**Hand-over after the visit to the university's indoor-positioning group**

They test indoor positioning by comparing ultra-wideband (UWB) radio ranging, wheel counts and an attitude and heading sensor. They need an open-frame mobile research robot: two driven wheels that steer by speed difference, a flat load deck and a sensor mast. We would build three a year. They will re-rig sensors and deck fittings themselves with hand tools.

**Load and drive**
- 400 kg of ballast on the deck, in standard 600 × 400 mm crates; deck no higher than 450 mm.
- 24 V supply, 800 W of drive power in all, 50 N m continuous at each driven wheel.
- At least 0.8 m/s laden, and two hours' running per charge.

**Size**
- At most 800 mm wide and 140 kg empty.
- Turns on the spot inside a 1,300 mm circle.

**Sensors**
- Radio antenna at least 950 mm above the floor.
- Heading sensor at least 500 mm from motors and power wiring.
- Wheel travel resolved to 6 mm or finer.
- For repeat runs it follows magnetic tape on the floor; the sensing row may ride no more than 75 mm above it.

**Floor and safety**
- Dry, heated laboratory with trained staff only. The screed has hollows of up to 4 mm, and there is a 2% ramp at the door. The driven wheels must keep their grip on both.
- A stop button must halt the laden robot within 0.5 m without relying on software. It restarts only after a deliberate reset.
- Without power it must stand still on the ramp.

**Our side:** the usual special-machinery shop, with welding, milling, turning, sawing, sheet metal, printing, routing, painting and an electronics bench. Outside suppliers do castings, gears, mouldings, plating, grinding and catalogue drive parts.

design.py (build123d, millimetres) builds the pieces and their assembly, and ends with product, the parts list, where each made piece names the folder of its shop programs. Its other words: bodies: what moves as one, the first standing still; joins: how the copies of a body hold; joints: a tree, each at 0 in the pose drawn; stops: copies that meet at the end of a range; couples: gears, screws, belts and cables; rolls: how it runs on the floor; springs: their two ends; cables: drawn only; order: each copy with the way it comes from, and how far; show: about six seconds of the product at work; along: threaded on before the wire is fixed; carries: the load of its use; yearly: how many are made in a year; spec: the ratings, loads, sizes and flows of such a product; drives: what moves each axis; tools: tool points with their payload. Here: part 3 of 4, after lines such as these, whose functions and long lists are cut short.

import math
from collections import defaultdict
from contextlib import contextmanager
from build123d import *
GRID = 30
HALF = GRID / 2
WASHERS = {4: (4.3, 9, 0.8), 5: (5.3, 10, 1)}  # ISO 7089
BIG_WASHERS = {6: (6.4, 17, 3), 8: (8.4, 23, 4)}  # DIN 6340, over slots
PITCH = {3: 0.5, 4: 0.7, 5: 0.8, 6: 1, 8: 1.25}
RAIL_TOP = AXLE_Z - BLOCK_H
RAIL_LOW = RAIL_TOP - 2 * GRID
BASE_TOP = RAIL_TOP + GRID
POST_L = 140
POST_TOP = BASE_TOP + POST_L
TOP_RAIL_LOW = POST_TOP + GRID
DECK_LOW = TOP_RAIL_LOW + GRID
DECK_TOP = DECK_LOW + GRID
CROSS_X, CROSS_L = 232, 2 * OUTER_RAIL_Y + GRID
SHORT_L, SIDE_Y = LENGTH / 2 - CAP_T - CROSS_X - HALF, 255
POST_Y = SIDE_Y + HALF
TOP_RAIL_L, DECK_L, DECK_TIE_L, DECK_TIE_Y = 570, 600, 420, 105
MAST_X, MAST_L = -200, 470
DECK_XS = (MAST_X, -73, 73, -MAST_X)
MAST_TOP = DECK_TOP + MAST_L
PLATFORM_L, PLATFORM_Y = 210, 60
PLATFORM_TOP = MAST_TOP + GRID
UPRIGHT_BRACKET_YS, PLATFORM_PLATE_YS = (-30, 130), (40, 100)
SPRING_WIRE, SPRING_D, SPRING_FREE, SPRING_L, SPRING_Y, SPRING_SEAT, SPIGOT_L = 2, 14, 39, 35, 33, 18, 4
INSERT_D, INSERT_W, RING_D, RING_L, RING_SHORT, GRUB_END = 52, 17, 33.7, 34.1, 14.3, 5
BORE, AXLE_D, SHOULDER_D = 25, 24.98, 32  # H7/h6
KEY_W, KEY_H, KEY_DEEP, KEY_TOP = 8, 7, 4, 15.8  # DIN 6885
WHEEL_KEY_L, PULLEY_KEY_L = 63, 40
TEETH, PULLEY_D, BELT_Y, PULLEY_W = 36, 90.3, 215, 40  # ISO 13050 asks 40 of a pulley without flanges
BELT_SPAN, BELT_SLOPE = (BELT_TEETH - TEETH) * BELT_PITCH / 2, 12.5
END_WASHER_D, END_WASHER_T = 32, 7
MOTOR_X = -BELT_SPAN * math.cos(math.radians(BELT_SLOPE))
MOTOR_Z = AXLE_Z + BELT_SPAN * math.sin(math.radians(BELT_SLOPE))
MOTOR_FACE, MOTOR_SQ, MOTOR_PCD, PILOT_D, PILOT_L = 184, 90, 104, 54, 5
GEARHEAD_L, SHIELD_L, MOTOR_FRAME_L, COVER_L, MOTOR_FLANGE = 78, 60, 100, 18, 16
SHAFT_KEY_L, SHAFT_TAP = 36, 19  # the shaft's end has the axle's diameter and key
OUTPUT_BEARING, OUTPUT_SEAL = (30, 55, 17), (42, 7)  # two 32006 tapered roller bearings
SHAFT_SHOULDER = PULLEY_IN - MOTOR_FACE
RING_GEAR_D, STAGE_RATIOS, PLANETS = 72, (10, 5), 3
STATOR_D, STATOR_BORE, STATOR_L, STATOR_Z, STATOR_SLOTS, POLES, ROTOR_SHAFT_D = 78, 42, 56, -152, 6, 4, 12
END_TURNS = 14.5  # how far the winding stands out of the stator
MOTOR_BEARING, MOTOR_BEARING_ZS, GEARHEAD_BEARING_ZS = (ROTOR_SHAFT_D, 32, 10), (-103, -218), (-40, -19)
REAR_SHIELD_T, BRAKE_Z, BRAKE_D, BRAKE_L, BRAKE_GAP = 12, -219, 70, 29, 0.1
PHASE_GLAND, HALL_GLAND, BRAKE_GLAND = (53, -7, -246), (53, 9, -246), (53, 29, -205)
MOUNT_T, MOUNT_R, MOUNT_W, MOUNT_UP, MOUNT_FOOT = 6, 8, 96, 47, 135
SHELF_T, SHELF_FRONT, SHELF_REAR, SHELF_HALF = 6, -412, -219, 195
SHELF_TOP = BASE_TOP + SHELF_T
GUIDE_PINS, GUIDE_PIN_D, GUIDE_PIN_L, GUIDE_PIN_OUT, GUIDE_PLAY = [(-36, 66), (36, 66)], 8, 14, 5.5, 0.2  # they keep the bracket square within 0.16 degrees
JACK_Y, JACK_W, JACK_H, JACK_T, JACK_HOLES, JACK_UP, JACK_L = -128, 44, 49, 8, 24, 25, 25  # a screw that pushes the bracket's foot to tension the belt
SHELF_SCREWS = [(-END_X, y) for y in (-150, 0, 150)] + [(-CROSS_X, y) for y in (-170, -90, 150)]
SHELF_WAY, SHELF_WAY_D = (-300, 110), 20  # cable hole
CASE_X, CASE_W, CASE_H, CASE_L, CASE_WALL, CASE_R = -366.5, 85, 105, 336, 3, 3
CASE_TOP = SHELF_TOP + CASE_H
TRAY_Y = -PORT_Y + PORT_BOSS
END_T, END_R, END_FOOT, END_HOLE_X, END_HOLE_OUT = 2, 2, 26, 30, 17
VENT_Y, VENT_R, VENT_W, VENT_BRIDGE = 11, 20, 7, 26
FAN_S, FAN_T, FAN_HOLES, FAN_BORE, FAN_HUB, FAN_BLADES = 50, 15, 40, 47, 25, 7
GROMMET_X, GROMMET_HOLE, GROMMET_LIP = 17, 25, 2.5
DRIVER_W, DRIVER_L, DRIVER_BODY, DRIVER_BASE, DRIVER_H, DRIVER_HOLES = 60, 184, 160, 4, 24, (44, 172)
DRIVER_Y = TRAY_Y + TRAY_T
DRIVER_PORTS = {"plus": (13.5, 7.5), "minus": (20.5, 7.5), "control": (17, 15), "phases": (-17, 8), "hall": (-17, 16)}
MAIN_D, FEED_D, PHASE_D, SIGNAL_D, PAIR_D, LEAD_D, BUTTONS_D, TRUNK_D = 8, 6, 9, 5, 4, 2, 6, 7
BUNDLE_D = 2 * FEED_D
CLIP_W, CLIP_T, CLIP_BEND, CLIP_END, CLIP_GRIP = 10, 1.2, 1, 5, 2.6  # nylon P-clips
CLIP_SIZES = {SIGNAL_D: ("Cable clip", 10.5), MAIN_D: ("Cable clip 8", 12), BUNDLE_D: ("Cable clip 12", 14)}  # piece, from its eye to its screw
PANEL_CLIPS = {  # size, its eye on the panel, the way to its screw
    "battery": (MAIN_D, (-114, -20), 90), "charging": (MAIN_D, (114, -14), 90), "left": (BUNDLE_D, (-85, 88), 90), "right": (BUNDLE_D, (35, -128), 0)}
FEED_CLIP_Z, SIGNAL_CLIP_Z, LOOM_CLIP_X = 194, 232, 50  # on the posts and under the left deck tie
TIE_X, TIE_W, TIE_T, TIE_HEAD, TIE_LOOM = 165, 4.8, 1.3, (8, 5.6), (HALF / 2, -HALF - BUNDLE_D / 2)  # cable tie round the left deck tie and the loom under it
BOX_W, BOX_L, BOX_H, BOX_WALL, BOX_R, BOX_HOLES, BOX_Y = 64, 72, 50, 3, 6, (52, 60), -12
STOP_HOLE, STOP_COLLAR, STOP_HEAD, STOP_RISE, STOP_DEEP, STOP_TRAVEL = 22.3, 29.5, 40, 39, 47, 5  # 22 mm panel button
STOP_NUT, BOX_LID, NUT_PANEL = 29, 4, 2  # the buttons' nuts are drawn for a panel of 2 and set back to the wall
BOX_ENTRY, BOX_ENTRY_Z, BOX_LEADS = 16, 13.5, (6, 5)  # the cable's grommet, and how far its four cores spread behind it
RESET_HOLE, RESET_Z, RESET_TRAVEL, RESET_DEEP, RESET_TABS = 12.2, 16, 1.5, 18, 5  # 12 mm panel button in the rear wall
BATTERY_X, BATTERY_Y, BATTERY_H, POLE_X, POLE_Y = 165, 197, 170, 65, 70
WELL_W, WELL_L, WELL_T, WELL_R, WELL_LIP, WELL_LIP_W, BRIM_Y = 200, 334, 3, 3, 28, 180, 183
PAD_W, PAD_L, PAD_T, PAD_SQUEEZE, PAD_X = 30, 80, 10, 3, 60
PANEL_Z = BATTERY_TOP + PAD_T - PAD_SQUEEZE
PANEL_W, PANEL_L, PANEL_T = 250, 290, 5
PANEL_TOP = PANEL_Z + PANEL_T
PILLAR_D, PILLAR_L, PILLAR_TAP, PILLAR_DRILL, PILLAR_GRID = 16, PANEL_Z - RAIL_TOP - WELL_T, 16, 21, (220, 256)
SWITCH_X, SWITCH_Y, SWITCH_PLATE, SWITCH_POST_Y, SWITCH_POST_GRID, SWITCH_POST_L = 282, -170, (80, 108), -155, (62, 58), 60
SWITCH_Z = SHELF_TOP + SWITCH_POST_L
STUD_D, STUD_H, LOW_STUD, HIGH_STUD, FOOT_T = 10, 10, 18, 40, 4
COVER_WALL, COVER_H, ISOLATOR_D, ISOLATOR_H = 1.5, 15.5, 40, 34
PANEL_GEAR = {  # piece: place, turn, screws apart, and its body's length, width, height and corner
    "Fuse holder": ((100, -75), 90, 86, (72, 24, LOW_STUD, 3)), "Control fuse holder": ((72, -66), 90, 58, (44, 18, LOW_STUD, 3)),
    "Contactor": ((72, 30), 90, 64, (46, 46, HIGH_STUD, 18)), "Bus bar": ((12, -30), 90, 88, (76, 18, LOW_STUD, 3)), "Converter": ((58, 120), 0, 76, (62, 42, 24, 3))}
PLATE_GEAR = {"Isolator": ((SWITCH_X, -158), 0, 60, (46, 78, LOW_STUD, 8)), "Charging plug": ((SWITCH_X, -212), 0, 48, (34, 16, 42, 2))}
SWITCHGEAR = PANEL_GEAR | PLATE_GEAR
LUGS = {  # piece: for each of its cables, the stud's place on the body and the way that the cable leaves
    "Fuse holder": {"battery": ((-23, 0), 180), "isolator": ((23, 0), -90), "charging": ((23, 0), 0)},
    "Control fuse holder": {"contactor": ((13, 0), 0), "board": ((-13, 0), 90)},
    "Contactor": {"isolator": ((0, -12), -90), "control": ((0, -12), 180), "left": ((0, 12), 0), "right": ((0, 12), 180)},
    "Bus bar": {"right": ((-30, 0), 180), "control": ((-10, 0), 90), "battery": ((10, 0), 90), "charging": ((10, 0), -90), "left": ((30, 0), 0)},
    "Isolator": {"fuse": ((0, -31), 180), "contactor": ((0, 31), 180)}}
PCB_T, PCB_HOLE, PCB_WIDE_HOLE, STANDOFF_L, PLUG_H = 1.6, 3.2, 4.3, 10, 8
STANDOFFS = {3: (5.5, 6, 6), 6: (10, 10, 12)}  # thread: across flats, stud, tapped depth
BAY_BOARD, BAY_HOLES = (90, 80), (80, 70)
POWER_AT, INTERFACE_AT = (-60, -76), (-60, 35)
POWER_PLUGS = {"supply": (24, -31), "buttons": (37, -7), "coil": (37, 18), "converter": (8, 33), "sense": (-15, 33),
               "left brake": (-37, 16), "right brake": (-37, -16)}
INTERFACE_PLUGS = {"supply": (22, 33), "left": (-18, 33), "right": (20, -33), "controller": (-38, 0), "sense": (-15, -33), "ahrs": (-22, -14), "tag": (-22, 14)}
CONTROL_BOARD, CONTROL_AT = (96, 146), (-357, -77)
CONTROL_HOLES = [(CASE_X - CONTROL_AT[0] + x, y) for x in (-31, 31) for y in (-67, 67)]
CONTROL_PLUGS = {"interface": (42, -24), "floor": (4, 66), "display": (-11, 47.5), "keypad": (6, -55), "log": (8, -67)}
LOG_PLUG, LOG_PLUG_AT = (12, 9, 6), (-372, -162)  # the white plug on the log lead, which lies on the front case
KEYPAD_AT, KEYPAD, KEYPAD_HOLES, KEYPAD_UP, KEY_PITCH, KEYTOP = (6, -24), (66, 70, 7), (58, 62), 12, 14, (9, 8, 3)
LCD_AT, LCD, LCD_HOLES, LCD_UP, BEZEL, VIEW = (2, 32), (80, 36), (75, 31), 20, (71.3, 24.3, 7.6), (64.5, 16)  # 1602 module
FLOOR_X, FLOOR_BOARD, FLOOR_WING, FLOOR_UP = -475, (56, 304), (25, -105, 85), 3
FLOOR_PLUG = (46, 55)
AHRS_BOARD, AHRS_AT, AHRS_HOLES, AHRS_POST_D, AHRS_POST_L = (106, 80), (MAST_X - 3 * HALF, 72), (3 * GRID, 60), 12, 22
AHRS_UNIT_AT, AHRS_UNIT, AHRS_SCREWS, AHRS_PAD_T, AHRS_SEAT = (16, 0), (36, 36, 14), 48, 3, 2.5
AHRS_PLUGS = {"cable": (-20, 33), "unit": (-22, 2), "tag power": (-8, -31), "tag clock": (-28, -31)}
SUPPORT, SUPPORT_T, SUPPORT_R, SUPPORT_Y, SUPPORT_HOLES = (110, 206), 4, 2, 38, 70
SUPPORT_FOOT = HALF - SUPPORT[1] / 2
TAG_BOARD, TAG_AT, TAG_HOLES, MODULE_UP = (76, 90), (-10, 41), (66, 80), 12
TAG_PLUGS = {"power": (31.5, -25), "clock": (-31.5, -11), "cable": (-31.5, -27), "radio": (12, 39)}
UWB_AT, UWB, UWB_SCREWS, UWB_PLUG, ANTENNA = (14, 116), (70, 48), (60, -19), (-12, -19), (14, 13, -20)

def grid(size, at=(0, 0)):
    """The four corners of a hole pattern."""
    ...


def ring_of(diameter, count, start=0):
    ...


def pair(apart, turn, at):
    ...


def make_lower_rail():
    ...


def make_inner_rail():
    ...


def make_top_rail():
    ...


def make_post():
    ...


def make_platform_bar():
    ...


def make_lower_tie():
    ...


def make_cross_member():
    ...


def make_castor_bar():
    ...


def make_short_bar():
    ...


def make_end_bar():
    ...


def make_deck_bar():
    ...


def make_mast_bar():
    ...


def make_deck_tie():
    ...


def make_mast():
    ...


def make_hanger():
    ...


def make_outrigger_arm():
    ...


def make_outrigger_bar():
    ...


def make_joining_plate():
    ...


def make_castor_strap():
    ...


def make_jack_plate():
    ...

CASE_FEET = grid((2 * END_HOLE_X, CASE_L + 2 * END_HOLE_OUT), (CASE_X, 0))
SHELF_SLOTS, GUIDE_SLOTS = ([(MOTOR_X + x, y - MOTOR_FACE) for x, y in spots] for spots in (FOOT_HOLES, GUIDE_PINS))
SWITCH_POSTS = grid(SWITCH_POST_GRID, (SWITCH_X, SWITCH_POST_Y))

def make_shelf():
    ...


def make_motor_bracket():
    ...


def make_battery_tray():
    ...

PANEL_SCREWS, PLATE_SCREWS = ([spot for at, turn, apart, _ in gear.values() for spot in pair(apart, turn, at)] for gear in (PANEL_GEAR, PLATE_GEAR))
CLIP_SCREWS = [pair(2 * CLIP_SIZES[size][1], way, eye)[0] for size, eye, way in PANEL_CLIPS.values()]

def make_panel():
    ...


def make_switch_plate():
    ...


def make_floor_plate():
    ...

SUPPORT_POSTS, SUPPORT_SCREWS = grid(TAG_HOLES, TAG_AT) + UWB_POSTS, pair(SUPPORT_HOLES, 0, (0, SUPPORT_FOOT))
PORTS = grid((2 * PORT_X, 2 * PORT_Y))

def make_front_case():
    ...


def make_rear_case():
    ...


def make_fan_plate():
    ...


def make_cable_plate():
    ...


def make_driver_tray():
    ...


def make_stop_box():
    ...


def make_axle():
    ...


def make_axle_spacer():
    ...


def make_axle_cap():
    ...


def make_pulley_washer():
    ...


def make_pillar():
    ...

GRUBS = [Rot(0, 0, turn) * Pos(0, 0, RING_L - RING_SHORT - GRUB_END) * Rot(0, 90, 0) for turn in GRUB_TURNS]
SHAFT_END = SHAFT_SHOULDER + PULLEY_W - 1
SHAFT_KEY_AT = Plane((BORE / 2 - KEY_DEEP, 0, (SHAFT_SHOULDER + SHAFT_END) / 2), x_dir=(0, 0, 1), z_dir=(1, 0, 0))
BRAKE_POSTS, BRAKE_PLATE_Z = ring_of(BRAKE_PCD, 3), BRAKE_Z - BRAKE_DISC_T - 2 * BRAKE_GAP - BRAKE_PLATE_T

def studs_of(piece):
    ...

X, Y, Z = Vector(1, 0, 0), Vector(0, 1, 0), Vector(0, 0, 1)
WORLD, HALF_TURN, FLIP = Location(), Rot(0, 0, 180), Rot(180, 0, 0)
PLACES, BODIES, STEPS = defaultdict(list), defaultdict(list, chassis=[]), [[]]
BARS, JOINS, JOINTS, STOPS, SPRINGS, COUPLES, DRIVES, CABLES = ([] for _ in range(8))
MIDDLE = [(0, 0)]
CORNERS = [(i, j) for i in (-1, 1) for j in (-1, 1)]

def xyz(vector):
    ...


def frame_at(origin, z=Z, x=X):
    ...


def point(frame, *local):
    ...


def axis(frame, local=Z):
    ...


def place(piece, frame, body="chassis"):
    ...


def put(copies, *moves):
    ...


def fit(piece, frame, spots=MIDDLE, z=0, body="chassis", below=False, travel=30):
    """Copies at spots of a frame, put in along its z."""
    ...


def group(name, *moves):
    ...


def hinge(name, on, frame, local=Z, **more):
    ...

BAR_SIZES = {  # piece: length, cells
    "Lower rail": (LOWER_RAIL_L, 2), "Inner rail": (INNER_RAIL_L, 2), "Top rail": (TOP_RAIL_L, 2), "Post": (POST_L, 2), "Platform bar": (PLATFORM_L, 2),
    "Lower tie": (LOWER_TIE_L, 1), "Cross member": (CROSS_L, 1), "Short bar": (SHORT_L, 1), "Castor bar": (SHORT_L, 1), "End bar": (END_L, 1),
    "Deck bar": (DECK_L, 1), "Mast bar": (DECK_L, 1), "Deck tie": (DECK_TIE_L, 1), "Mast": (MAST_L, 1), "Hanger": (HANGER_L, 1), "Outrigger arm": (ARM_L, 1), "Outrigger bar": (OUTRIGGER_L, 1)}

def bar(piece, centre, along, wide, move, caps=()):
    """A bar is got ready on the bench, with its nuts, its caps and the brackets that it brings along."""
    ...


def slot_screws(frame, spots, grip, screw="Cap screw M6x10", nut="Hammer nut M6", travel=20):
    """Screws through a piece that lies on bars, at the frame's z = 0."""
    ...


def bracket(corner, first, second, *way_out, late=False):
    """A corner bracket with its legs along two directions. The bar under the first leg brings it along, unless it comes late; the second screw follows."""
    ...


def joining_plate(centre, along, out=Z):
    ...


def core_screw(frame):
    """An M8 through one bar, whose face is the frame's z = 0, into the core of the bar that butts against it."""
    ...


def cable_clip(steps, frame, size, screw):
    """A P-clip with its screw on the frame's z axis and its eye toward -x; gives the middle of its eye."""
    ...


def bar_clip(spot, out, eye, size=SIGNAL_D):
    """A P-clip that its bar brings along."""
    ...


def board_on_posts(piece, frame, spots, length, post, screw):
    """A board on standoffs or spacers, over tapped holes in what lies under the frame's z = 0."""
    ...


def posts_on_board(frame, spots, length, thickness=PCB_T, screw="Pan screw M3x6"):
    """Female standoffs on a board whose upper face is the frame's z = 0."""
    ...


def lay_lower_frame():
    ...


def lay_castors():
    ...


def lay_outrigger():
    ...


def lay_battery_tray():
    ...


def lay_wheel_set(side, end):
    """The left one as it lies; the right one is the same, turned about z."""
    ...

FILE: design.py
def lay_gearmotor(side, end, wheel_pulley, belt):
    shelf, = fit("Shelf", end, z=BASE_TOP, travel=100)
    slot_screws(end * Pos(0, 0, BASE_TOP), SHELF_SCREWS, SHELF_T, "Countersunk screw M6x12")
    JOINS.append([*fit("Cable bush", end, [SHELF_WAY], SHELF_TOP), shelf, "snap"])
    face = end * frame_at((MOTOR_X, -MOTOR_FACE, MOTOR_Z), -Y)
    shaft = face * Rot(0, 0, (90 - BELT_SLOPE) % (360 / TEETH))
    output, carrier, rotor = f"{side} output", f"{side} carrier", f"{side} rotor"
    fixed = [("Gearhead case", 0), ("Gearhead seal", PILOT_L - OUTPUT_SEAL[1]), *[("Gearhead bearing", z) for z in GEARHEAD_BEARING_ZS], ("Motor shield", 0),
             ("Motor frame", 0), ("Motor rear shield", BRAKE_Z), ("Brake magnet", 0), ("Brake plate", BRAKE_PLATE_Z), ("Motor cover", 0),
             *[("Motor bearing", z) for z in MOTOR_BEARING_ZS], ("Motor winding", STATOR_Z), ("Motor stator", STATOR_Z)]
    with group(f"{side} gearmotor", Z * (GUIDE_PIN_OUT + 1), axis(end, Y) * 55, Z * 150):
        foot = end * Pos(MOTOR_X, -MOTOR_FACE, SHELF_TOP)
        mount, = fit("Motor bracket", foot, [(0, -MOUNT_T)])
        JOINS.extend([pin, mount, "press"] for pin in fit("Guide pin", foot, GUIDE_PINS, -GUIDE_PIN_OUT))
        parts = [place(piece, face * Pos(0, 0, z)) for piece, z in fixed]
        stator = parts[-1]
        parts.append(place("Hall board", face * Pos(0, 0, STATOR_Z - STATOR_L / 2 - END_TURNS) * FLIP))
        parts.append(place("Brake disc", shaft * Pos(0, 0, BRAKE_Z - BRAKE_GAP), rotor))
        turning = [place(piece, shaft, body) for piece, body in (("Gearhead output", output), ("Gearhead carrier", carrier), ("Motor rotor", rotor))]
        put(parts + turning, axis(face) * -150)
        fit("Button screw M8x25", face, ring_of(MOTOR_PCD, 4, 45), MOUNT_T)
        fit(f"Key 8x7x{SHAFT_KEY_L}", shaft * Location(SHAFT_KEY_AT), body=output)
    pulley, = fit("Motor pulley", shaft, z=SHAFT_SHOULDER, body=output, travel=50)
    fit("Pulley washer", shaft, z=SHAFT_SHOULDER + PULLEY_W, body=output)
    fit("Countersunk screw M8x20", shaft, z=SHAFT_SHOULDER + PULLEY_W + END_WASHER_T, body=output)
    fit("Large washer M6", end, SHELF_SLOTS, BASE_TOP, below=True, travel=10)
    fit("Cap screw M6x16", end, SHELF_SLOTS, BASE_TOP - BIG_WASHERS[6][2], below=True)
    jack = end * frame_at((HALF - CROSS_X, JACK_Y, RAIL_TOP + HALF), X, Y)
    fit("Jack plate", jack, travel=20)
    slot_screws(jack, pair(JACK_HOLES, 0, (0, 0)), JACK_T, "Cap screw M6x16", travel=18)
    fit("Nut M6", jack, [(0, JACK_UP)], JACK_T, travel=10)
    fit(f"Hexagon screw M6x{JACK_L}", jack, [(0, JACK_UP)], MOTOR_X + MOUNT_W / 2 + CROSS_X - HALF + JACK_L, travel=JACK_L)
    for body in (output, carrier, rotor):
        hinge(body, "chassis", face, Z if side == "left" else -Z)
    COUPLES.extend([
        {"follows": output, "drive": f"{side} wheel", "between": [pulley, wheel_pulley], "belt": belt},
        {"follows": carrier, "drive": output, "ratio": STAGE_RATIOS[1], "between": [turning[1], turning[0]], "unit": True},
        {"follows": rotor, "drive": carrier, "ratio": STAGE_RATIOS[0], "between": [turning[2], turning[1]], "unit": True}])
    DRIVES.append({"joint": f"{side} wheel", "by": [stator, turning[2]], "rated": 50, "peak": 100, "speed": 358, "brake": True})


def lay_controller():
    face = Pos(*CONTROL_AT, CASE_TOP + STANDOFF_L + PCB_T)
    fit(f"Male standoff M3x{STANDOFF_L}", face, CONTROL_HOLES, -STANDOFF_L - PCB_T)
    with group("controller", Z * 40):
        fit("Controller board", face, z=-PCB_T)
        keypad = posts_on_board(face * Pos(*KEYPAD_AT), grid(KEYPAD_HOLES), KEYPAD_UP)
        keys = [place("Keytop", keypad * Pos(0, 0, KEYPAD[2]) * spot) for spot in GridLocations(KEY_PITCH, KEY_PITCH, 4, 4).local_locations]
        put([place("Keypad", keypad)] + keys, Z * 30)
        fit("Pan screw M3x6", keypad, grid(KEYPAD_HOLES), 2)
        display = posts_on_board(face * Pos(*LCD_AT), grid(LCD_HOLES), LCD_UP)
        put([place("Display board", display)] + [place(piece, display * Pos(0, 0, PCB_T)) for piece in ("Display bezel", "Display screen")], Z * 30)
        fit("Pan screw M3x6", display, grid(LCD_HOLES), PCB_T)
    fit("Pan screw M3x6", face, CONTROL_HOLES)
    fit("Log plug", WORLD, [LOG_PLUG_AT], CASE_TOP)
    return face


def lay_stop_box():
    box = HALF_TURN * Pos(CASE_X, -BOX_Y, CASE_TOP)
    lid = box * Pos(0, 0, BOX_H)
    with group("stop box", Z * 40):
        shell, = fit("Stop box", box)
        button = put([place("Stop body", lid), place("Stop head", lid, "stop button")], Z * 30)
        put([place("Stop nut", lid * Pos(0, 0, NUT_PANEL - BOX_LID))], Z * -60)
        put([place("Stop contacts", lid)], Z * -50)
        rear = box * frame_at((-BOX_W / 2, 0, RESET_Z), -X, Y)
        put([place("Reset body", rear), place("Reset button", rear, "reset button")], axis(rear) * 30)
        put([place("Reset nut", rear * Pos(0, 0, NUT_PANEL - BOX_WALL))], axis(rear) * -20.5, Z * -30)
        JOINS.append([*fit("Box grommet", box * frame_at((BOX_W / 2, 0, BOX_ENTRY_Z), X, Y)), shell, "snap"])
    fit("Washer M4", lid, grid(BOX_HOLES), travel=10)
    fit("Cap screw M4x55", lid, grid(BOX_HOLES), WASHERS[4][2], travel=60)
    JOINTS.append({"name": "reset button", "type": "slide", "on": "chassis", "moves": "reset button", "at": xyz(rear.position), "axis": xyz(-axis(rear)),
                   "range": [0, RESET_TRAVEL], "holds_by": "hand"})
    # The stop button latches in; the twist that lets it go is left to the bought unit
    JOINTS.append({"name": "stop button", "type": "slide", "on": "chassis", "moves": "stop button", "at": xyz(lid.position), "axis": xyz(-Z),
                   "range": [0, STOP_TRAVEL], "holds_by": button})
    return lid


def lay_case(side, end, piece):
    middle = end * Pos(CASE_X, 0, SHELF_TOP + CASE_H / 2)
    case = middle * frame_at((0, 0, 0), -Y)
    with group(f"{side} driver case", Z * 80):
        fit(piece, case)
        with group(f"{side} driver", axis(case) * (CASE_L + 20)):
            fit("Driver tray", middle, z=TRAY_Y)
            stack = (("Driver sink", 0), ("Driver board", DRIVER_H), ("Driver terminals", DRIVER_H + PCB_T))
            put([place(part, middle * Pos(0, 0, DRIVER_Y + z)) for part, z in stack], Z * 30)
            fit("Button screw M4x8", middle, grid(DRIVER_HOLES), DRIVER_Y + DRIVER_BASE)
        for plate, turn in (("Fan plate", HALF_TURN), ("Cable plate", WORLD)):
            foot = middle * turn * Pos(0, CASE_L / 2, -CASE_H / 2)
            outside = middle * turn * frame_at((0, CASE_L / 2 + END_T, 0), Y, -X)
            with group(f"{side} {plate.lower()}", axis(outside) * 40):
                wall, = fit(plate, foot)
                if plate == "Fan plate":
                    fan = outside * Pos(0, VENT_Y, -END_T) * FLIP
                    put([place("Fan frame", fan), place("Fan rotor", fan, f"{side} fan")], axis(fan) * 30)
                    fit("Button screw M4x25", outside, grid((FAN_HOLES, FAN_HOLES), (0, VENT_Y)))
                    fit("Nut M4", fan, grid((FAN_HOLES, FAN_HOLES)), FAN_T)
                    hinge(f"{side} fan", "chassis", fan)
                else:
                    for entry, x in (("Feed grommet", -GROMMET_X), ("Motor grommet", GROMMET_X)):
                        JOINS.append([*fit(entry, outside, [(x, VENT_Y)]), wall, "snap"])
            fit("Button screw M4x12", outside, PORTS)
    fit("Washer M5", end, CASE_FEET, SHELF_TOP + END_T, travel=10)
    fit("Button screw M5x8", end, CASE_FEET, SHELF_TOP + END_T + WASHERS[5][2], travel=15)


GEAR = {piece: Pos(*at, (PANEL_Z if piece in PANEL_GEAR else SWITCH_Z) + PANEL_T) * Rot(0, 0, turn) for piece, (at, turn, *_) in SWITCHGEAR.items()}
GEAR_TOPS = {piece: GEAR[piece] * Pos(0, 0, body[2]) for piece, (*_, body) in SWITCHGEAR.items()}
BATTERIES = [turn * Pos(-BATTERY_X / 2 - 0.5, 0, RAIL_LOW + WELL_T) for turn in (WORLD, HALF_TURN)]
POLES_AT = [[battery * Pos(-POLE_X, y, BATTERY_H) for y in (POLE_Y, -POLE_Y)] for battery in BATTERIES]  # plus, minus
POLE_WAYS = [[Y, Y], [-Y, Y]]


def lay_switchgear(gear, screws, level):
    for piece in gear:
        parts, top = [place(piece, GEAR[piece])], GEAR_TOPS[piece]
        if piece in LUGS:
            parts += [place("Bus strip", top)] if piece == "Bus bar" else [place(f"{piece} stud", top * Pos(*stud)) for stud in studs_of(piece)]
            parts.append(place(f"{piece} cover", top))
        if piece == "Isolator":
            parts.append(place("Isolator knob", GEAR[piece] * Pos(0, 0, ISOLATOR_H), "isolator"))
            hinge("isolator", "chassis", GEAR[piece], range=[0, 90], holds_by=[parts[0], parts[-1]])
        put(parts, Z * 30)
    fit("Cap screw M4x10", WORLD, screws, level + FOOT_T)


def lay_power():
    for battery, poles, ways in zip(BATTERIES, POLES_AT, POLE_WAYS):
        covers = [place("Pole cover", frame_at(pole.position, Z, way.cross(Z))) for pole, way in zip(poles, ways)]
        put([place("Battery", battery)] + [place("Battery pole", pole) for pole in poles] + covers, Z * 260)
    with group("panel", Z * 60):
        panel, = fit("Panel", WORLD, z=PANEL_Z)
        JOINS.extend([pad, panel, "glue"] for pad in fit("Battery pad", WORLD, pair(2 * PAD_X, 0, (0, 0)), PANEL_Z, below=True))
        lay_switchgear(PANEL_GEAR, PANEL_SCREWS, PANEL_TOP)
        eyes = {name: cable_clip(STEPS[-1], Pos(*screw, PANEL_TOP) * Rot(0, 0, way), size, "Button screw M4x8")
                for (name, (size, _, way)), screw in zip(PANEL_CLIPS.items(), CLIP_SCREWS)}
        faces = [board_on_posts(piece, Pos(*at, PANEL_TOP), grid(BAY_HOLES), STANDOFF_L, f"Male standoff M3x{STANDOFF_L}", "Pan screw M3x6")
                 for piece, at in (("Power board", POWER_AT), ("Interface board", INTERFACE_AT))]
    fit("Cap screw M6x16", WORLD, grid(PILLAR_GRID), PANEL_TOP)
    return *faces, eyes


def lay_switch_plate():
    fit(f"Male standoff M6x{SWITCH_POST_L}", WORLD, SWITCH_POSTS, SHELF_TOP)
    with group("switch plate", Z * 60):
        fit("Switch plate", WORLD, z=SWITCH_Z)
        lay_switchgear(PLATE_GEAR, PLATE_SCREWS, SWITCH_Z + PANEL_T)
    fit("Cap screw M6x16", WORLD, SWITCH_POSTS, SWITCH_Z + PANEL_T)


LOOM_TIE = frame_at((TIE_X, -DECK_TIE_Y, DECK_LOW - HALF), X, Y)


def lay_deck():
    for n, (i, j) in enumerate(CORNERS, 1):
        x, y = i * CROSS_X, j * POST_Y
        with group(f"post {n} with its head", Z * 180):
            bar("Post", (x, y, BASE_TOP + POST_L / 2), Z, Y, Z * 60)
            bar("Short bar", (x, j * SIDE_Y, POST_TOP + HALF), Y, X, Z * 60, (-1, 1))
            for side in (-1, 1):
                bracket((x, y + side * GRID, POST_TOP), Y * side, -Z)
        bracket((x, y + j * GRID, BASE_TOP), Y * j, Z)
        bracket((x + i * HALF, j * SIDE_Y, BASE_TOP), X * i, Z, late=i == j)  # after the motor pulley beside it
    for j in (-1, 1):
        bar("Top rail", (0, j * POST_Y, TOP_RAIL_LOW + HALF), X, Y, Z * 60, (-1, 1))
        for i in (-1, 1):
            for side in (-1, 1):
                bracket((i * (CROSS_X + side * HALF), j * (POST_Y + side * HALF), TOP_RAIL_LOW), X * i * side, -Z, *([Y * -j * 60, Z * 100] if side < 0 else []))
    deck, ties = [], []
    for x in DECK_XS:
        deck.append(bar("Mast bar" if x == MAST_X else "Deck bar", (x, 0, DECK_LOW + HALF), Y, X, Z * 60, (-1, 1)))
        for j in (-1, 1):
            if x == DECK_XS[-1]:
                bracket((x - HALF, j * (POST_Y + HALF), DECK_LOW), Z, -X)
            else:
                bracket((x, j * (POST_Y - GRID), DECK_LOW), Y * -j, -Z)
    for j in (-1, 1):
        ties.append(bar("Deck tie", (0, j * DECK_TIE_Y, DECK_LOW - HALF), X, Y, X * (DECK_TIE_L + 60), (-1, 1)))
        for i in (-1, 1):
            bracket((i * DECK_XS[-1], j * (DECK_TIE_Y - HALF), DECK_LOW), Y * -j, -Z, X * -i * 50, Z * 100)
    strap = place("Cable tie", LOOM_TIE)
    STEPS[-1].append({"put": [strap], "in_place": "tied"})
    JOINS.append([strap, ties[0], "tie"])
    return deck


def lay_mast():
    bar("Mast", (MAST_X, 0, DECK_TOP + MAST_L / 2), Z, X, Z * 60)
    core_screw(Pos(MAST_X, 0, DECK_LOW) * FLIP)
    for j in (-1, 1):
        bracket((MAST_X, j * HALF, DECK_TOP), Y * j, Z)
    bar("Platform bar", (MAST_X - HALF, PLATFORM_Y, MAST_TOP + HALF), Y, X, Z * 60)
    bracket((MAST_X, HALF, MAST_TOP), -Z, Y)
    bracket((MAST_X - HALF, 0, MAST_TOP), -Z, -X)
    bar("Platform bar", (MAST_X + GRID, PLATFORM_Y, MAST_TOP), Y, Z, X * 60)
    for y in UPRIGHT_BRACKET_YS:
        bracket((MAST_X + HALF, y, MAST_TOP), -Z, -X)
    bar("Platform bar", (MAST_X - HALF - 2 * GRID, PLATFORM_Y, MAST_TOP + HALF), Y, X, X * -60)
    for y in PLATFORM_PLATE_YS:
        joining_plate((MAST_X - HALF - GRID, y, MAST_TOP), X, -Z)


def lay_sensors():
    seat = Pos(*AHRS_AT, PLATFORM_TOP)
    ahrs = seat * Pos(0, 0, AHRS_POST_L + PCB_T)
    fit("AHRS post", seat, grid(AHRS_HOLES))
    with group("ahrs", Z * 30):
        screws = pair(AHRS_SCREWS, 90, AHRS_UNIT_AT)
        fit("AHRS board", ahrs, z=-PCB_T)
        fit("AHRS pad", ahrs, [AHRS_UNIT_AT])
        fit("AHRS", ahrs, [AHRS_UNIT_AT], AHRS_SEAT)  # the lock nuts are set to squeeze the pad by a sixth
        fit("Pan screw M3x12", ahrs, screws, AHRS_SEAT + 2)
        fit("Lock nut M3", ahrs, screws, -PCB_T, below=True)
    slot_screws(seat, grid(AHRS_HOLES), AHRS_POST_L + PCB_T, "Cap screw M4x30", "Hammer nut M4", 35)
    support = frame_at((MAST_X + HALF + GRID, SUPPORT_Y, PLATFORM_TOP - HALF - SUPPORT_FOOT), -X, -Y)
    with group("tag", X * 60):
        fit("Tag support", support, z=-SUPPORT_T)
        posts = posts_on_board(support, SUPPORT_POSTS, MODULE_UP, SUPPORT_T, "Pan screw M3x8")
        tag, radio = (posts * Pos(*at, PCB_T) for at in (TAG_AT, UWB_AT))
        fit("Tag board", tag, z=-PCB_T)
        put([place("UWB module", radio * Pos(0, 0, -PCB_T)), place("UWB shield", radio * Pos(ANTENNA[2] / 2, -5)), place("UWB antenna", radio * Pos(ANTENNA[2], UWB[1] / 2))], -X * 30)
        fit("Pan screw M3x6", posts, SUPPORT_POSTS, PCB_T)
    slot_screws(support * FLIP, [(x, -y) for x, y in SUPPORT_SCREWS], SUPPORT_T, "Button screw M4x10", "Hammer nut M4")
    return ahrs, tag, radio


lay_lower_frame()
lay_castors()
FLOOR_FACE = lay_outrigger()
lay_battery_tray()
TREADS = []

for SIDE, END, CASE in (("left", WORLD, "Front case"), ("right", HALF_TURN, "Rear case")):
    PULLEY, BELT, TREAD = lay_wheel_set(SIDE, END)
    lay_gearmotor(SIDE, END, PULLEY, BELT)
    lay_case(SIDE, END, CASE)
    TREADS.append([f"{SIDE} wheel", TREAD])
CONTROL_FACE, STOP_LID = lay_controller(), lay_stop_box()
POWER_FACE, INTERFACE_FACE, PANEL_EYES = lay_power()
lay_switch_plate()
DECK = lay_deck()
lay_mast()
AHRS_FACE, TAG_FACE, RADIO_FACE = lay_sensors()

CLIPS = {  # each grey cable is held at the platform and under the deck
    "ahrs": (bar_clip((MAST_X, PLATFORM_Y + 95, PLATFORM_TOP), Z, X), bar_clip((MAST_X + 35, DECK_TIE_Y, TOP_RAIL_LOW), -Z, -Y)),
    "tag": (bar_clip((MAST_X + HALF + GRID, PLATFORM_Y + 65, MAST_TOP - HALF), X, -Y), bar_clip((MAST_X + 65, DECK_TIE_Y, TOP_RAIL_LOW), -Z, Y))}
# Each driver's feeds and control cable are held on the post at the far side from its belt
POST_EYES = {side: [bar_clip(point(end, -CROSS_X, POST_Y - GRID, z - CLIP_SIZES[size][1]), axis(end, -Y), Z, size) for z, size in ((FEED_CLIP_Z, BUNDLE_D), (SIGNAL_CLIP_Z, SIGNAL_D))]
             for side, end in (("left", WORLD), ("right", HALF_TURN))}
LOOM_EYES = bar_clip((LOOM_CLIP_X, -DECK_TIE_Y, TOP_RAIL_LOW), -Z, Y, BUNDLE_D), point(LOOM_TIE, *TIE_LOOM, 0)


# ---------------------------------------------------------------- wiring

RED, BLACK, GREY, BLUE, YELLOW = "red plastic", "black rubber", "#8a8c90 plastic", "blue plastic", "yellow plastic"
LUG_UP, LUG_R, LOOM_Z, SIDE_PLUG = 4.5, STUD_D / 2 + 1, 296, 5
LOOM = {"buttons": (0, 0, 2.7), "control": (0, 2.3, -2.3), "brake": (0, -3.3, -1.1)}  # where each lies in the loom under the left deck tie


def cable(d, finish, *corners):
    """A run from corner to corner, each rounded as widely as its two legs allow."""
    spots = [Vector(corner) for corner in corners]
    legs = [b - a for a, b in zip(spots, spots[1:])]
    bent = [False] + [a.get_angle(b) > 0.5 for a, b in zip(legs, legs[1:])] + [False]
    through = [(spots[0], legs[0])]
    for k, (before, after) in enumerate(zip(legs, legs[1:]), 1):
        room = min(before.length * (0.48 if bent[k - 1] else 0.9), after.length * (0.48 if bent[k + 1] else 0.9), 16 * d)
        through += [(spots[k] - before.normalized() * room, before), (spots[k] + after.normalized() * room, after)] if bent[k] else [(spots[k], after)]
    through.append((spots[-1], legs[-1]))
    CABLES.append({"d": d, "finish": finish, "through": [["chassis", xyz(spot), xyz(way.normalized())] for spot, way in through]})


def lug(stud, way, *runs):
    """The corners of a cable that leaves a stud sideways."""
    start = stud.position + Z * LUG_UP + way * LUG_R
    return [start + way * run for run in (0, *runs)]


def terminal(piece, name, *runs):
    stud, way = LUGS[piece][name]
    frame = GEAR_TOPS[piece] * Location(stud, way)
    return lug(frame, axis(frame, X), *runs)


def plug(face, spot, rise=LOOM_Z):
    """The corners of a cable that leaves a board's plug upward."""
    start = point(face, *spot, PLUG_H)
    return [start, Vector(start.X, start.Y, rise)]


def port(end, name, out, *more):
    """The corners of a cable that leaves a driver through its grommet."""
    x, z = CASE_X + DRIVER_PORTS[name][0], SHELF_TOP + CASE_H / 2 + DRIVER_PORTS[name][1]
    return [point(end, *spot) for spot in (*[(x, y, z) for y in (DRIVER_BODY / 2 - 2, CASE_L / 2 + END_T + 2, CASE_L / 2 + out)], *more)]


def clipped(eye, way, before, after):
    """The corners of a cable that runs straight through a clip."""
    return [eye + way * along for along in (-before, -CLIP_W / 2, CLIP_W / 2, after)]


def loom(name, before, after):
    """The corners of a cable that runs rearward under the left deck tie."""
    clip, tie = (eye + LOOM[name] for eye in LOOM_EYES)
    return clipped(clip, X, before, 30) + clipped(tie, X, 40, after)


def to_driver(side, name, before):
    """The corners of a cable that runs through its clip on the post and into a driver."""
    end = WORLD if side == "left" else HALF_TURN
    eye = POST_EYES[side][name == "control"] + axis(end, Y) * {"plus": FEED_D / 2, "minus": -FEED_D / 2, "control": 0}[name]
    return clipped(eye, axis(end, -X), before, 30) + port(end, name, abs(eye.Y) - CASE_L / 2)[::-1]


def wire_power():
    (front_plus, front_minus), (rear_plus, rear_minus) = POLES_AT
    charging, beside = GEAR["Charging plug"], FEED_D / 2
    cable(MAIN_D, YELLOW, *lug(front_plus, Y, 39), (-85, 115, 222), (85, 115, 222), *lug(rear_minus, Y, 39)[::-1])  # it lies between the batteries and the pillars
    cable(MAIN_D, RED, *lug(rear_plus, -Y, 66), *terminal("Fuse holder", "battery", 38)[::-1])
    cable(MAIN_D, BLACK, *lug(front_minus, Y), *clipped(PANEL_EYES["battery"], X, 34, 45), *terminal("Bus bar", "battery", 34)[::-1])
    cable(MAIN_D, RED, *terminal("Fuse holder", "isolator", 55), *terminal("Isolator", "fuse", 85)[::-1])
    cable(MAIN_D, RED, *terminal("Contactor", "isolator", 90), *terminal("Isolator", "contactor", 85)[::-1])
    plus, minus = (point(charging, -17, 0, LOW_STUD + up) for up in (2 * LUG_UP, 0))
    cable(MAIN_D, RED, *terminal("Fuse holder", "charging", 36), (165, -10, 272), plus - X * 130 + Z * 30, plus)
    cable(MAIN_D, BLACK, *terminal("Bus bar", "charging", 30), *clipped(PANEL_EYES["charging"], X, 30, 66), (182, -110, 222), minus - X * 80 + Z * 8, minus)
    left, right = PANEL_EYES["left"], PANEL_EYES["right"]
    cable(FEED_D, BLACK, *terminal("Contactor", "left", 55), *clipped(left + Y * beside, -X, 50, 90), *to_driver("left", "plus", 57))
    cable(FEED_D, BLACK, *terminal("Bus bar", "left", 79), *clipped(left - Y * beside, -X, 50, 96), *to_driver("left", "minus", 51))
    cable(FEED_D, BLACK, *terminal("Contactor", "right", 40), *clipped(right + X * beside, -Y, 35, 40), (125, -200, 218), *to_driver("right", "plus", 55))
    cable(FEED_D, BLACK, *terminal("Bus bar", "right", 15), *clipped(right - X * beside, -Y, 20, 46), (125, -200, 204), *to_driver("right", "minus", 55))
    # The front motor's cables loop over it; the rear one's pass under the switch plate
    for end, phases, hall in ((WORLD, [(-290, 215, 285), (-215, 130, 262), (-216.5, 118, MOTOR_Z + PHASE_GLAND[1])], [(-310, 190, 262), (-250, 110, 262), (-216.5, 90, MOTOR_Z + HALL_GLAND[1])]),
                              (HALF_TURN, [(-300, 215, 168), (-216.5, 205, 172), (-216.5, 125, MOTOR_Z + PHASE_GLAND[1])], [(-300, 205, 182), (-230, 200, 186), (-216.5, 100, MOTOR_Z + HALL_GLAND[1])])):
        face = end * frame_at((MOTOR_X, -MOTOR_FACE, MOTOR_Z), -Y)
        cable(PHASE_D, BLACK, *port(end, "phases", 85, *phases), point(face, *PHASE_GLAND))
        cable(SIGNAL_D, BLACK, *port(end, "hall", 55, *hall), point(face, *HALL_GLAND))
        gland = point(face, *BRAKE_GLAND)
        if end is WORLD:
            cable(PAIR_D, BLACK, *plug(POWER_FACE, POWER_PLUGS["left brake"], 284), gland + Z * 36, gland)
        else:
            cable(PAIR_D, BLACK, *plug(POWER_FACE, POWER_PLUGS["right brake"], 305), *loom("brake", 40, 42), gland + Z * 50, gland)
        fan_plug = (CASE_X, 5 - DRIVER_BODY / 2, SHELF_TOP + CASE_H / 2 + DRIVER_Y + DRIVER_H + PCB_T + PLUG_H)
        fan_lead = (fan_plug, (*fan_plug[:2], 225), (CASE_X + 21, -120, 234), (CASE_X + 21, FAN_T - CASE_L / 2, 226))
        cable(LEAD_D + 1, BLACK, *[point(end, *spot) for spot in fan_lead])


def wire_control():
    power = {name: plug(POWER_FACE, spot) for name, spot in POWER_PLUGS.items()}
    interface = {name: plug(INTERFACE_FACE, spot) for name, spot in INTERFACE_PLUGS.items()}
    supply = POWER_PLUGS["supply"]
    cable(FEED_D, RED, *terminal("Contactor", "control", 28), *terminal("Control fuse holder", "contactor", 12)[::-1])
    cable(LEAD_D, RED, *terminal("Control fuse holder", "board", 10), (40, -84, 282), *plug(POWER_FACE, (supply[0] + 2, supply[1]), 286)[::-1])
    cable(LEAD_D, BLACK, *terminal("Bus bar", "control", 14), (-8, -100, 274), *plug(POWER_FACE, (supply[0] - 2, supply[1]), 274)[::-1])
    entry = BOX_ENTRY_Z - BOX_H
    sheath_end = BOX_W / 2 - BOX_WALL - 2
    cable(BUTTONS_D, BLACK, *plug(POWER_FACE, POWER_PLUGS["buttons"], 309), *loom("buttons", 30, 60), *[point(STOP_LID, x, 0, entry) for x in (BOX_W / 2 + 45, sheath_end)])
    for side, level in CORNERS:  # its lower two cores go to the stop button's contact, the upper two to the reset button
        y, z = side * BOX_LEADS[0] / 2, entry + level * BOX_LEADS[1] / 2
        x, end = (0, 17) if level < 0 else (RESET_DEEP + 3 - BOX_W / 2, RESET_TABS / 2 + 0.25)
        inside = [(sheath_end, side * LEAD_D / 2, entry + level * LEAD_D / 2), (15, y, z), (15, 29 * side, z), (x, 29 * side, z), (x, end * side, z)]
        cable(LEAD_D, RED if level < 0 else BLUE, *[point(STOP_LID, *spot) for spot in inside])
    coil, converter = point(GEAR["Contactor"], 0, 23, 10), GEAR["Converter"]
    cable(PAIR_D, BLACK, *power["coil"], (-8, 0, 284), coil - X * 50, coil)
    cable(PAIR_D, YELLOW, *plug(POWER_FACE, POWER_PLUGS["converter"], 300), (-20, 70, 304), *[point(converter, x, 10, 15) for x in (-78, -31)])
    cable(PAIR_D, RED, *plug(INTERFACE_FACE, INTERFACE_PLUGS["supply"], 288), (-14, 96, 280), *[point(converter, x, -10, 15) for x in (-56, -31)])
    cable(LEAD_D + 1, BLUE, *plug(POWER_FACE, POWER_PLUGS["sense"], 290), *plug(INTERFACE_FACE, INTERFACE_PLUGS["sense"], 290)[::-1])
    cable(SIGNAL_D, BLACK, *plug(INTERFACE_FACE, INTERFACE_PLUGS["left"], 286), (-165, 130, 276), *to_driver("left", "control", 55))
    cable(SIGNAL_D, BLACK, *plug(INTERFACE_FACE, INTERFACE_PLUGS["right"], 304), *loom("control", 45, 22), *to_driver("right", "control", 45))
    side_plug = point(CONTROL_FACE, CONTROL_BOARD[0] / 2, CONTROL_PLUGS["interface"][1], 4)
    cable(TRUNK_D, GREY, *interface["controller"], (-180, -80, 288), side_plug + X * 60, side_plug)
    log_plug = Vector(*LOG_PLUG_AT, CASE_TOP) + (LOG_PLUG[0] / 2, 0, LOG_PLUG[2] / 2)
    cable(LEAD_D + 1, RED, *plug(CONTROL_FACE, CONTROL_PLUGS["log"], 292), log_plug + (38, 0, 24), log_plug + X * 22, log_plug)
    cable(SIGNAL_D, BLACK, *plug(CONTROL_FACE, CONTROL_PLUGS["floor"], 302), (-325, 70, 270), (*SHELF_WAY, 235), (*SHELF_WAY, 92), *plug(FLOOR_FACE, FLOOR_PLUG, 92)[::-1])
    for name, up in (("keypad", KEYPAD_UP), ("display", LCD_UP)):  # flat jumpers
        cable(1, GREY, point(CONTROL_FACE, *CONTROL_PLUGS[name], PLUG_H), point(CONTROL_FACE, *CONTROL_PLUGS[name], up))
    # the two grey cables that hang from the platform
    upper, lower = CLIPS["ahrs"]
    cable(SIGNAL_D, GREY, *plug(AHRS_FACE, AHRS_PLUGS["cable"], 926), upper + (-28, -27, 49), *clipped(upper, Y, 27, 32), (-170, 180, 740), (-232, 110, 430),
          lower - X * 78, *clipped(lower, X, 52, 40), *plug(INTERFACE_FACE, INTERFACE_PLUGS["ahrs"], 300)[::-1])
    tag = {name: point(TAG_FACE, *spot, 3) for name, spot in TAG_PLUGS.items()}
    upper, lower = CLIPS["tag"]
    cable(SIGNAL_D, GREY, tag["cable"] + Y * SIDE_PLUG, tag["cable"] + Y * 42, *clipped(upper, -Z, 70, 35), (-182, 45, 770), (-212, 110, 560),
          (-262, 150, 365), *clipped(lower, X, 110, 38), *plug(INTERFACE_FACE, INTERFACE_PLUGS["tag"], 304)[::-1])
    cable(LEAD_D + 1, RED, *plug(AHRS_FACE, AHRS_PLUGS["tag power"], 921), (-205, -15, 905), tag["power"] - Y * 50, tag["power"] - Y * SIDE_PLUG)
    cable(1, GREY, *[point(face, *spot, PLUG_H + up) for face, spot, ups in ((TAG_FACE, TAG_PLUGS["radio"], (0, 8)), (RADIO_FACE, UWB_PLUG, (8, 0))) for up in ups])
    cable(LEAD_D + 1, BLUE, *plug(AHRS_FACE, AHRS_PLUGS["tag clock"], 925), (-195, 125, 920), tag["clock"] + Y * 36, tag["clock"] + Y * SIDE_PLUG)
    unit = point(AHRS_FACE, AHRS_UNIT_AT[0] - AHRS_UNIT[0] / 2 + 6, AHRS_PLUGS["unit"][1], AHRS_SEAT + AHRS_UNIT[2])
    cable(LEAD_D, BLACK, *plug(AHRS_FACE, AHRS_PLUGS["unit"], unit.Z + 12), unit + Z * 12, unit)


wire_power()
wire_control()


# ---------------------------------------------------------------- list of pieces

def made(piece, material, finish):
    return {piece: {"folder": piece.lower().replace(" ", "_"), "material": material, "finish": finish}}


def bought(name, *parts):
    """The parts of one unit, each as piece, material, finish, grams and, if it has any, further words."""
    return {piece: {"bought": name, "material": material, "finish": finish, "grams": grams, **(more[0] if more else {})} for piece, material, finish, grams, *more in parts}


def thread(d, start, end, male=False):
    return {"male": male, "d": d, "pitch": {**PITCH, 12: 0.75, 22: 1.5}[d], "from": xyz(start), "to": xyz(end)}


def tapped(d, top, bottom, spots=MIDDLE):
    return {"threads": [thread(d, (x, y, top), (x, y, bottom)) for x, y in spots]}


PROFILE, PLATE, SHEET, STEEL, C45, BRASS = "aluminium 6063-T6", "aluminium 6061-T6", "aluminium 5052-H32", "mild steel S235", "steel C45", "brass C360"
SILVER, ZINC, BLACKENED, BLACK_PAINT, BLACK_PLASTIC = "aluminium", "zinc steel", "blackened steel", "black paint", "black plastic"
GREEN_BOARD, YELLOW_BOARD = "#1f6b3f plastic", "#8f8546 plastic"
SCREW_KINDS = {"Cap": "ISO4762", "Button": "ISO7380", "Countersunk": "ISO10642", "Pan": "ISO7045", "Set": "ISO4026", "Hexagon": "ISO4017"}
GEARMOTOR = "brushless motor 24 V 400 W, 4 poles, Hall sensors, spring-applied brake 1.3 N m 24 V 7 W, with planetary reducer 50:1, 90 mm flange, shaft 25 for 4 kN radial"
PIECES = {}
for ENTRY in (
    *[made(piece, PROFILE, SILVER) for piece in (*BAR_SIZES, "Front case", "Rear case")],
    *[made(piece, PLATE, SILVER) for piece in ("Joining plate", "Shelf", "Floor plate", "Driver tray", "Pillar", "Axle spacer")],
    *[made(piece, SHEET, SILVER) for piece in ("Fan plate", "Cable plate")],
    made("Axle", C45, BLACKENED), made("Pulley washer", C45, BLACKENED), made("Axle cap", PLATE, "#8c2f2a paint"),
    *[made(piece, STEEL, ZINC) for piece in ("Motor bracket", "Castor strap", "Jack plate")],
    made("Battery tray", STEEL, BLACK_PAINT), made("Panel", PLATE, BLACK_PAINT), made("Switch plate", PLATE, BLACK_PAINT), made("Stop box", "PETG", BLACK_PLASTIC),
    made("Battery pad", "foam", "black foam"), made("AHRS pad", "rubber", BLACK), made("AHRS post", "acetal (POM)", "white plastic"),
    *[made(piece, "FR4", GREEN_BOARD) for piece in ("Power board", "Floor sensor board", "Tag board")],
    *[made(piece, "FR4", YELLOW_BOARD) for piece in ("Interface board", "Controller board", "AHRS board")],
    made("Tag support", "phenolic laminate", YELLOW_BOARD),
    bought("corner bracket 30 x 30 for profile 30, slot 8, die-cast", ("Corner bracket", "aluminium A380", SILVER, 20)),
    bought("end cap for profile 30 x 30", ("End cap", "PA6", BLACK_PLASTIC, 3)),
    bought("end cap for profile 30 x 60", ("Wide end cap", "PA6", BLACK_PLASTIC, 6)),
    *[bought(f"hammer nut for profile 30, slot 8, M{d}, steel", (f"Hammer nut M{d}", STEEL, ZINC, 3.2, tapped(d, 1.6, -4.2))) for d in (4, 6)],
    bought("slot nut for profile 30, slot 8, M8, steel", ("Slide nut M8", STEEL, ZINC, 8, tapped(8, 0, -5.2))),
    *[{piece: {"bought": f"{SCREW_KINDS[piece.split()[0]]} {piece.split()[-1]}", "finish": ZINC}} for piece in sorted(PLACES) if " screw " in piece],
    *[{f"Nut M{d}": {"bought": f"ISO4032 M{d}"}} for d in (4, 6)], {"Lock nut M3": {"bought": "ISO10511 M3"}}, {"Guide pin": {"bought": f"ISO2338 {GUIDE_PIN_D}x{GUIDE_PIN_L}"}},
    *[{f"Washer M{d}": {"bought": f"ISO7089 M{d}"}} for d in WASHERS],
    *[bought(f"clamping washer DIN6340 M{d}, {bore} x {outside} x {t}, hardened", (f"Large washer M{d}", C45, BLACKENED, round(0.00617 * (outside ** 2 - bore ** 2) * t)))
      for d, (bore, outside, t) in BIG_WASHERS.items()],
    bought("wedge-locking washer pair M8, 8.7 x 13.5 x 2.5", ("Lock washer M8", C45, ZINC, 1.5)),
    bought(f"aluminium round spacer M3 x {FLOOR_UP}, plain, outside 6", ("Spacer", PLATE, SILVER, 0.2)),
    *[bought(f"male-female hexagon standoff M{d} x {n} + {stud}, {across_flats} across flats, brass", (f"Male standoff M{d}x{n}", BRASS, "brass", grams,
             {"threads": [thread(d, (0, 0, n), (0, 0, n - tap)), thread(d, (0, 0, -1.5 * PITCH[d]), (0, 0, -stud), True)]}))
      for (d, (across_flats, stud, tap)), n, grams in zip(STANDOFFS.items(), (STANDOFF_L, SWITCH_POST_L), (2.2, 44))],
    *[bought(f"hexagon standoff M3 x {n}, female-female, 5.5 across flats, brass", (f"Standoff M3x{n}", BRASS, "brass", 0.17 * n, tapped(3, n, 0))) for n in (KEYPAD_UP, LCD_UP)],
    *[bought(f"parallel key DIN6885 A {KEY_W} x {KEY_H} x {n}, steel C45", (f"Key 8x7x{n}", C45, "steel", round(KEY_W * KEY_H * n * 0.0075)))
      for n in (SHAFT_KEY_L, PULLEY_KEY_L, WHEEL_KEY_L)],
    *[bought(f"multi-cable grommet with strain relief for a {hole} mm hole, {ways} ways", (piece, "rubber", BLACK, grams, {"flexible": True}))
      for piece, hole, ways, grams in (("Feed grommet", GROMMET_HOLE, 3, 4), ("Motor grommet", GROMMET_HOLE, 2, 4))],
    bought(f"grommet with strain relief for a {BOX_ENTRY} mm hole and a {BUTTONS_D} mm cable", ("Box grommet", "rubber", BLACK, 2, {"flexible": True})),
    bought("snap-in cable bush for a 20 mm hole in a 6 mm plate, nylon", ("Cable bush", "PA6", BLACK_PLASTIC, 1.1)),
    *[bought(f"nylon P-clip {size} mm, 10 wide, M4, black", (piece, "PA6", BLACK_PLASTIC, round(0.35 + 0.05 * size, 2))) for size, (piece, _) in CLIP_SIZES.items()],
    bought("cable tie 4.8 x 200, nylon, 220 N, black", ("Cable tie", "PA6", BLACK_PLASTIC, 1.45, {"flexible": True})),
    bought("pillow block bearing UCP205, 25 mm bore", ("Block housing", "cast iron", BLACK_PAINT, 610), ("Block outer ring", "bearing steel 100Cr6", BLACKENED, 105),
           ("Block inner ring", "bearing steel 100Cr6", BLACKENED, 86, {"threads": [thread(6, point(g, 0, 0, RING_D / 2), point(g, 0, 0, BORE / 2)) for g in GRUBS]})),
    bought(f"spring-loaded swivel castor with plate, polyurethane wheel 80 x 32, 200 kg, travel 9, two springs {SPRING_WIRE} x {SPRING_D}, free length {SPRING_FREE}, 12.6 N/mm",
           ("Castor plate", STEEL, ZINC, 295), ("Castor fork", STEEL, ZINC, 400), ("Castor rocker", STEEL, ZINC, 250), ("Castor spring", "spring steel", ZINC, 9),
           ("Castor wheel", "TPU", "#9a9c98 plastic", 198)),
    bought("drive wheel 300 x 70, cast polyurethane 92 Shore A bonded to an aluminium centre, bore 25 H7 with keyway, 1000 kg",
           ("Wheel centre", "aluminium A356", SILVER, 6700), ("Tread", "TPU", "#c9a768 rubber", 1600)),
    bought("timing pulley HTD 8M, 36 teeth, 40 wide, no flanges, steel, bore 25 H7 with keyway", ("Motor pulley", C45, BLACKENED, 1700)),
    bought("timing pulley HTD 36-8M-30, flanged, steel, bore 25 H7 with keyway", ("Wheel pulley", C45, BLACKENED, 1930)),
    bought("timing belt HTD 840-8M-30, high-torque grade with carbon cords, working pull 3000 N", ("Belt", "rubber", BLACK, 120, {"flexible": True})),
    bought(GEARMOTOR, ("Gearhead case", PLATE, SILVER, 1250, tapped(8, 0, -MOTOR_FLANGE, ring_of(MOTOR_PCD, 4, 45))), ("Gearhead seal", "rubber NBR", BLACK, 8),
           ("Gearhead bearing", "bearing steel 100Cr6", "steel", 170), ("Gearhead output", "alloy steel 42CrMo4", "steel", 780, tapped(8, SHAFT_END, SHAFT_END - SHAFT_TAP)),
           ("Gearhead carrier", "alloy steel 42CrMo4", "steel", 380), ("Motor shield", "aluminium A380", "#3c3e42 paint", 620), ("Motor frame", PROFILE, BLACK_PAINT, 750),
           ("Motor rear shield", "aluminium A380", SILVER, 130), ("Motor cover", "aluminium A380", BLACK_PAINT, 180), ("Motor bearing", "bearing steel 100Cr6", "steel", 37),
           ("Motor stator", "electrical steel M400-50A", "steel", 950), ("Motor winding", "copper", "copper", 650), ("Motor rotor", "electrical steel M400-50A", "steel", 640),
           ("Hall board", "FR4", GREEN_BOARD, 12), ("Brake magnet", STEEL, ZINC, 470), ("Brake plate", STEEL, ZINC, 130), ("Brake disc", "phenolic laminate", "#4a4038 plastic", 18)),
    bought("brushless motor driver 24 V, 25 A, 50 A peak, four quadrants with current limit, Hall inputs, 12 V logic supply, fault output, bridge off when not enabled",
           ("Driver sink", PROFILE, SILVER, 370), ("Driver board", "FR4", GREEN_BOARD, 110), ("Driver terminals", "PA6", "green plastic", 35)),
    bought("fan 50 x 50 x 15, 24 V 2 W", ("Fan frame", "PBT-GF30", BLACK_PLASTIC, 16), ("Fan rotor", "PBT-GF30", BLACK_PLASTIC, 12)),
    bought("sealed lead battery 12 V 50 Ah, 197 x 165 x 170, with terminal covers",
           ("Battery", "ABS", BLACK_PLASTIC, 15450), ("Battery pole", BRASS, "brass", 8), ("Pole cover", "PVC", BLACK_PLASTIC, 2)),
    *[bought(name, (piece, "PA6", BLACK_PLASTIC, grams), (f"{piece} stud", BRASS, "brass", 8), (f"{piece} cover", "PC", BLACK_PLASTIC, 8), *more) for piece, name, grams, *more in (
        ("Fuse holder", "bolt-down fuse 60 A 32 V in its holder, with cover", 45), ("Control fuse holder", "blade fuse 5 A 32 V in a holder with studs and cover", 22),
        ("Contactor", "DC contactor 100 A, coil 24 V 6 W, with terminal cover", 200),
        ("Isolator", "battery isolator switch 100 A 48 V, with detents and terminal cover", 130, ("Isolator knob", "PA6", BLACK_PLASTIC, 15)))],
    bought("busbar 150 A with four terminals and cover", ("Bus bar", "PA6", BLACK_PLASTIC, 60), ("Bus strip", BRASS, "brass", 40), ("Bus bar cover", "PC", BLACK_PLASTIC, 8)),
    bought("DC-DC converter 24 V to 12 V, 5 A", ("Converter", "aluminium A380", SILVER, 120)),
    bought("charging socket 50 A, two poles, keyed", ("Charging plug", "PC", "grey plastic", 40)),
    bought("emergency stop button 22 mm, 40 mm head, twist release, 1 NC",
           ("Stop body", "PA6", "#b9a23a plastic", 14, {"threads": [thread(22, (0, 0, -0.5), (0, 0, -13), True)]}), ("Stop head", "PA6", "#b3202c plastic", 14),
           ("Stop nut", "PA6", BLACK_PLASTIC, 4, tapped(22, -NUT_PANEL, -NUT_PANEL - 6)), ("Stop contacts", "PA6", BLACK_PLASTIC, 17)),
    bought("panel push button 12 mm, momentary, flush, 2 A", ("Reset body", "stainless steel 304", "steel", 5, {"threads": [thread(12, (0, 0, 0), (0, 0, -12), True)]}),
           ("Reset button", "stainless steel 304", "steel", 0.8), ("Reset nut", BRASS, "steel", 1.1, tapped(12, -NUT_PANEL, -NUT_PANEL - 3))),
    bought("matrix keypad 4 x 4", ("Keypad", "ABS", BLACK_PLASTIC, 22), ("Keytop", "ABS", "white plastic", 0.3)),
    bought("character LCD module 1602, 16 x 2, 80 x 36, 5 V", ("Display board", "FR4", GREEN_BOARD, 10), ("Display bezel", STEEL, BLACK_PAINT, 6),
           ("Display screen", "glass", "#2b3560 plastic", 16)),
    bought("wire-to-wire plug, 3 ways, 2.5 mm pitch, keyed", ("Log plug", "PA6", "white plastic", 0.6)),
    bought("attitude and heading sensor, 9 axes, 5 V, serial", ("AHRS", PLATE, "#3c3e42 paint", 30)),
    bought("UWB radio module 3.3 V with antenna", ("UWB module", "FR4", "#3fa35a plastic", 12), ("UWB shield", STEEL, ZINC, 1), ("UWB antenna", "FR4", "#3c4a38 plastic", 1)),
):
    PIECES.update(ENTRY)

if __name__ == "__main__":
    assembly = Compound(children=[
        *[at * piece for piece in [make_lower_rail()] for at in PLACES["Lower rail"]],  # Lower rail
        *[at * piece for piece in [make_inner_rail()] for at in PLACES["Inner rail"]],  # Inner rail
        *[at * piece for piece in [make_top_rail()] for at in PLACES["Top rail"]],  # Top rail
        *[at * piece for piece in [make_post()] for at in PLACES["Post"]],  # Post
        *[at * piece for piece in [make_platform_bar()] for at in PLACES["Platform bar"]],  # Platform bar
        *[at * piece for piece in [make_lower_tie()] for at in PLACES["Lower tie"]],  # Lower tie
        *[at * piece for piece in [make_cross_member()] for at in PLACES["Cross member"]],  # Cross member
        *[at * piece for piece in [make_short_bar()] for at in PLACES["Short bar"]],  # Short bar
        *[at * piece for piece in [make_castor_bar()] for at in PLACES["Castor bar"]],  # Castor bar
        *[at * piece for piece in [make_end_bar()] for at in PLACES["End bar"]],  # End bar
        *[at * piece for piece in [make_deck_bar()] for at in PLACES["Deck bar"]],  # Deck bar
        *[at * piece for piece in [make_mast_bar()] for at in PLACES["Mast bar"]],  # Mast bar
        *[at * piece for piece in [make_deck_tie()] for at in PLACES["Deck tie"]],  # Deck tie
        *[at * piece for piece in [make_mast()] for at in PLACES["Mast"]],  # Mast
        *[at * piece for piece in [make_hanger()] for at in PLACES["Hanger"]],  # Hanger
        *[at * piece for piece in [make_outrigger_arm()] for at in PLACES["Outrigger arm"]],  # Outrigger arm
        *[at * piece for piece in [make_outrigger_bar()] for at in PLACES["Outrigger bar"]],  # Outrigger bar
        *[at * piece for piece in [make_front_case()] for at in PLACES["Front case"]],  # Front case
        *[at * piece for piece in [make_rear_case()] for at in PLACES["Rear case"]],  # Rear case
        *[at * piece for piece in [make_joining_plate()] for at in PLACES["Joining plate"]],  # Joining plate
        *[at * piece for piece in [make_shelf()] for at in PLACES["Shelf"]],  # Shelf
        *[at * piece for piece in [make_floor_plate()] for at in PLACES["Floor plate"]],  # Floor plate
        *[at * piece for piece in [make_driver_tray()] for at in PLACES["Driver tray"]],  # Driver tray
        *[at * piece for piece in [make_pillar()] for at in PLACES["Pillar"]],  # Pillar
        *[at * piece for piece in [make_axle_spacer()] for at in PLACES["Axle spacer"]],  # Axle spacer
        *[at * piece for piece in [make_fan_plate()] for at in PLACES["Fan plate"]],  # Fan plate
        *[at * piece for piece in [make_cable_plate()] for at in PLACES["Cable plate"]],  # Cable plate
        *[at * piece for piece in [make_pulley_washer()] for at in PLACES["Pulley washer"]],  # Pulley washer
        *[at * piece for piece in [make_axle()] for at in PLACES["Axle"]],  # Axle
        *[at * piece for piece in [make_axle_cap()] for at in PLACES["Axle cap"]],  # Axle cap
        *[at * piece for piece in [make_motor_bracket()] for at in PLACES["Motor bracket"]],  # Motor bracket
        *[at * piece for piece in [make_castor_strap()] for at in PLACES["Castor strap"]],  # Castor strap
        *[at * piece for piece in [make_jack_plate()] for at in PLACES["Jack plate"]],  # Jack plate
        *[at * piece for piece in [make_battery_tray()] for at in PLACES["Battery tray"]],  # Battery tray
        *[at * piece for piece in [make_panel()] for at in PLACES["Panel"]],  # Panel
        *[at * piece for piece in [make_switch_plate()] for at in PLACES["Switch plate"]],  # Switch plate
        *[at * piece for piece in [make_stop_box()] for at in PLACES["Stop box"]],  # Stop box
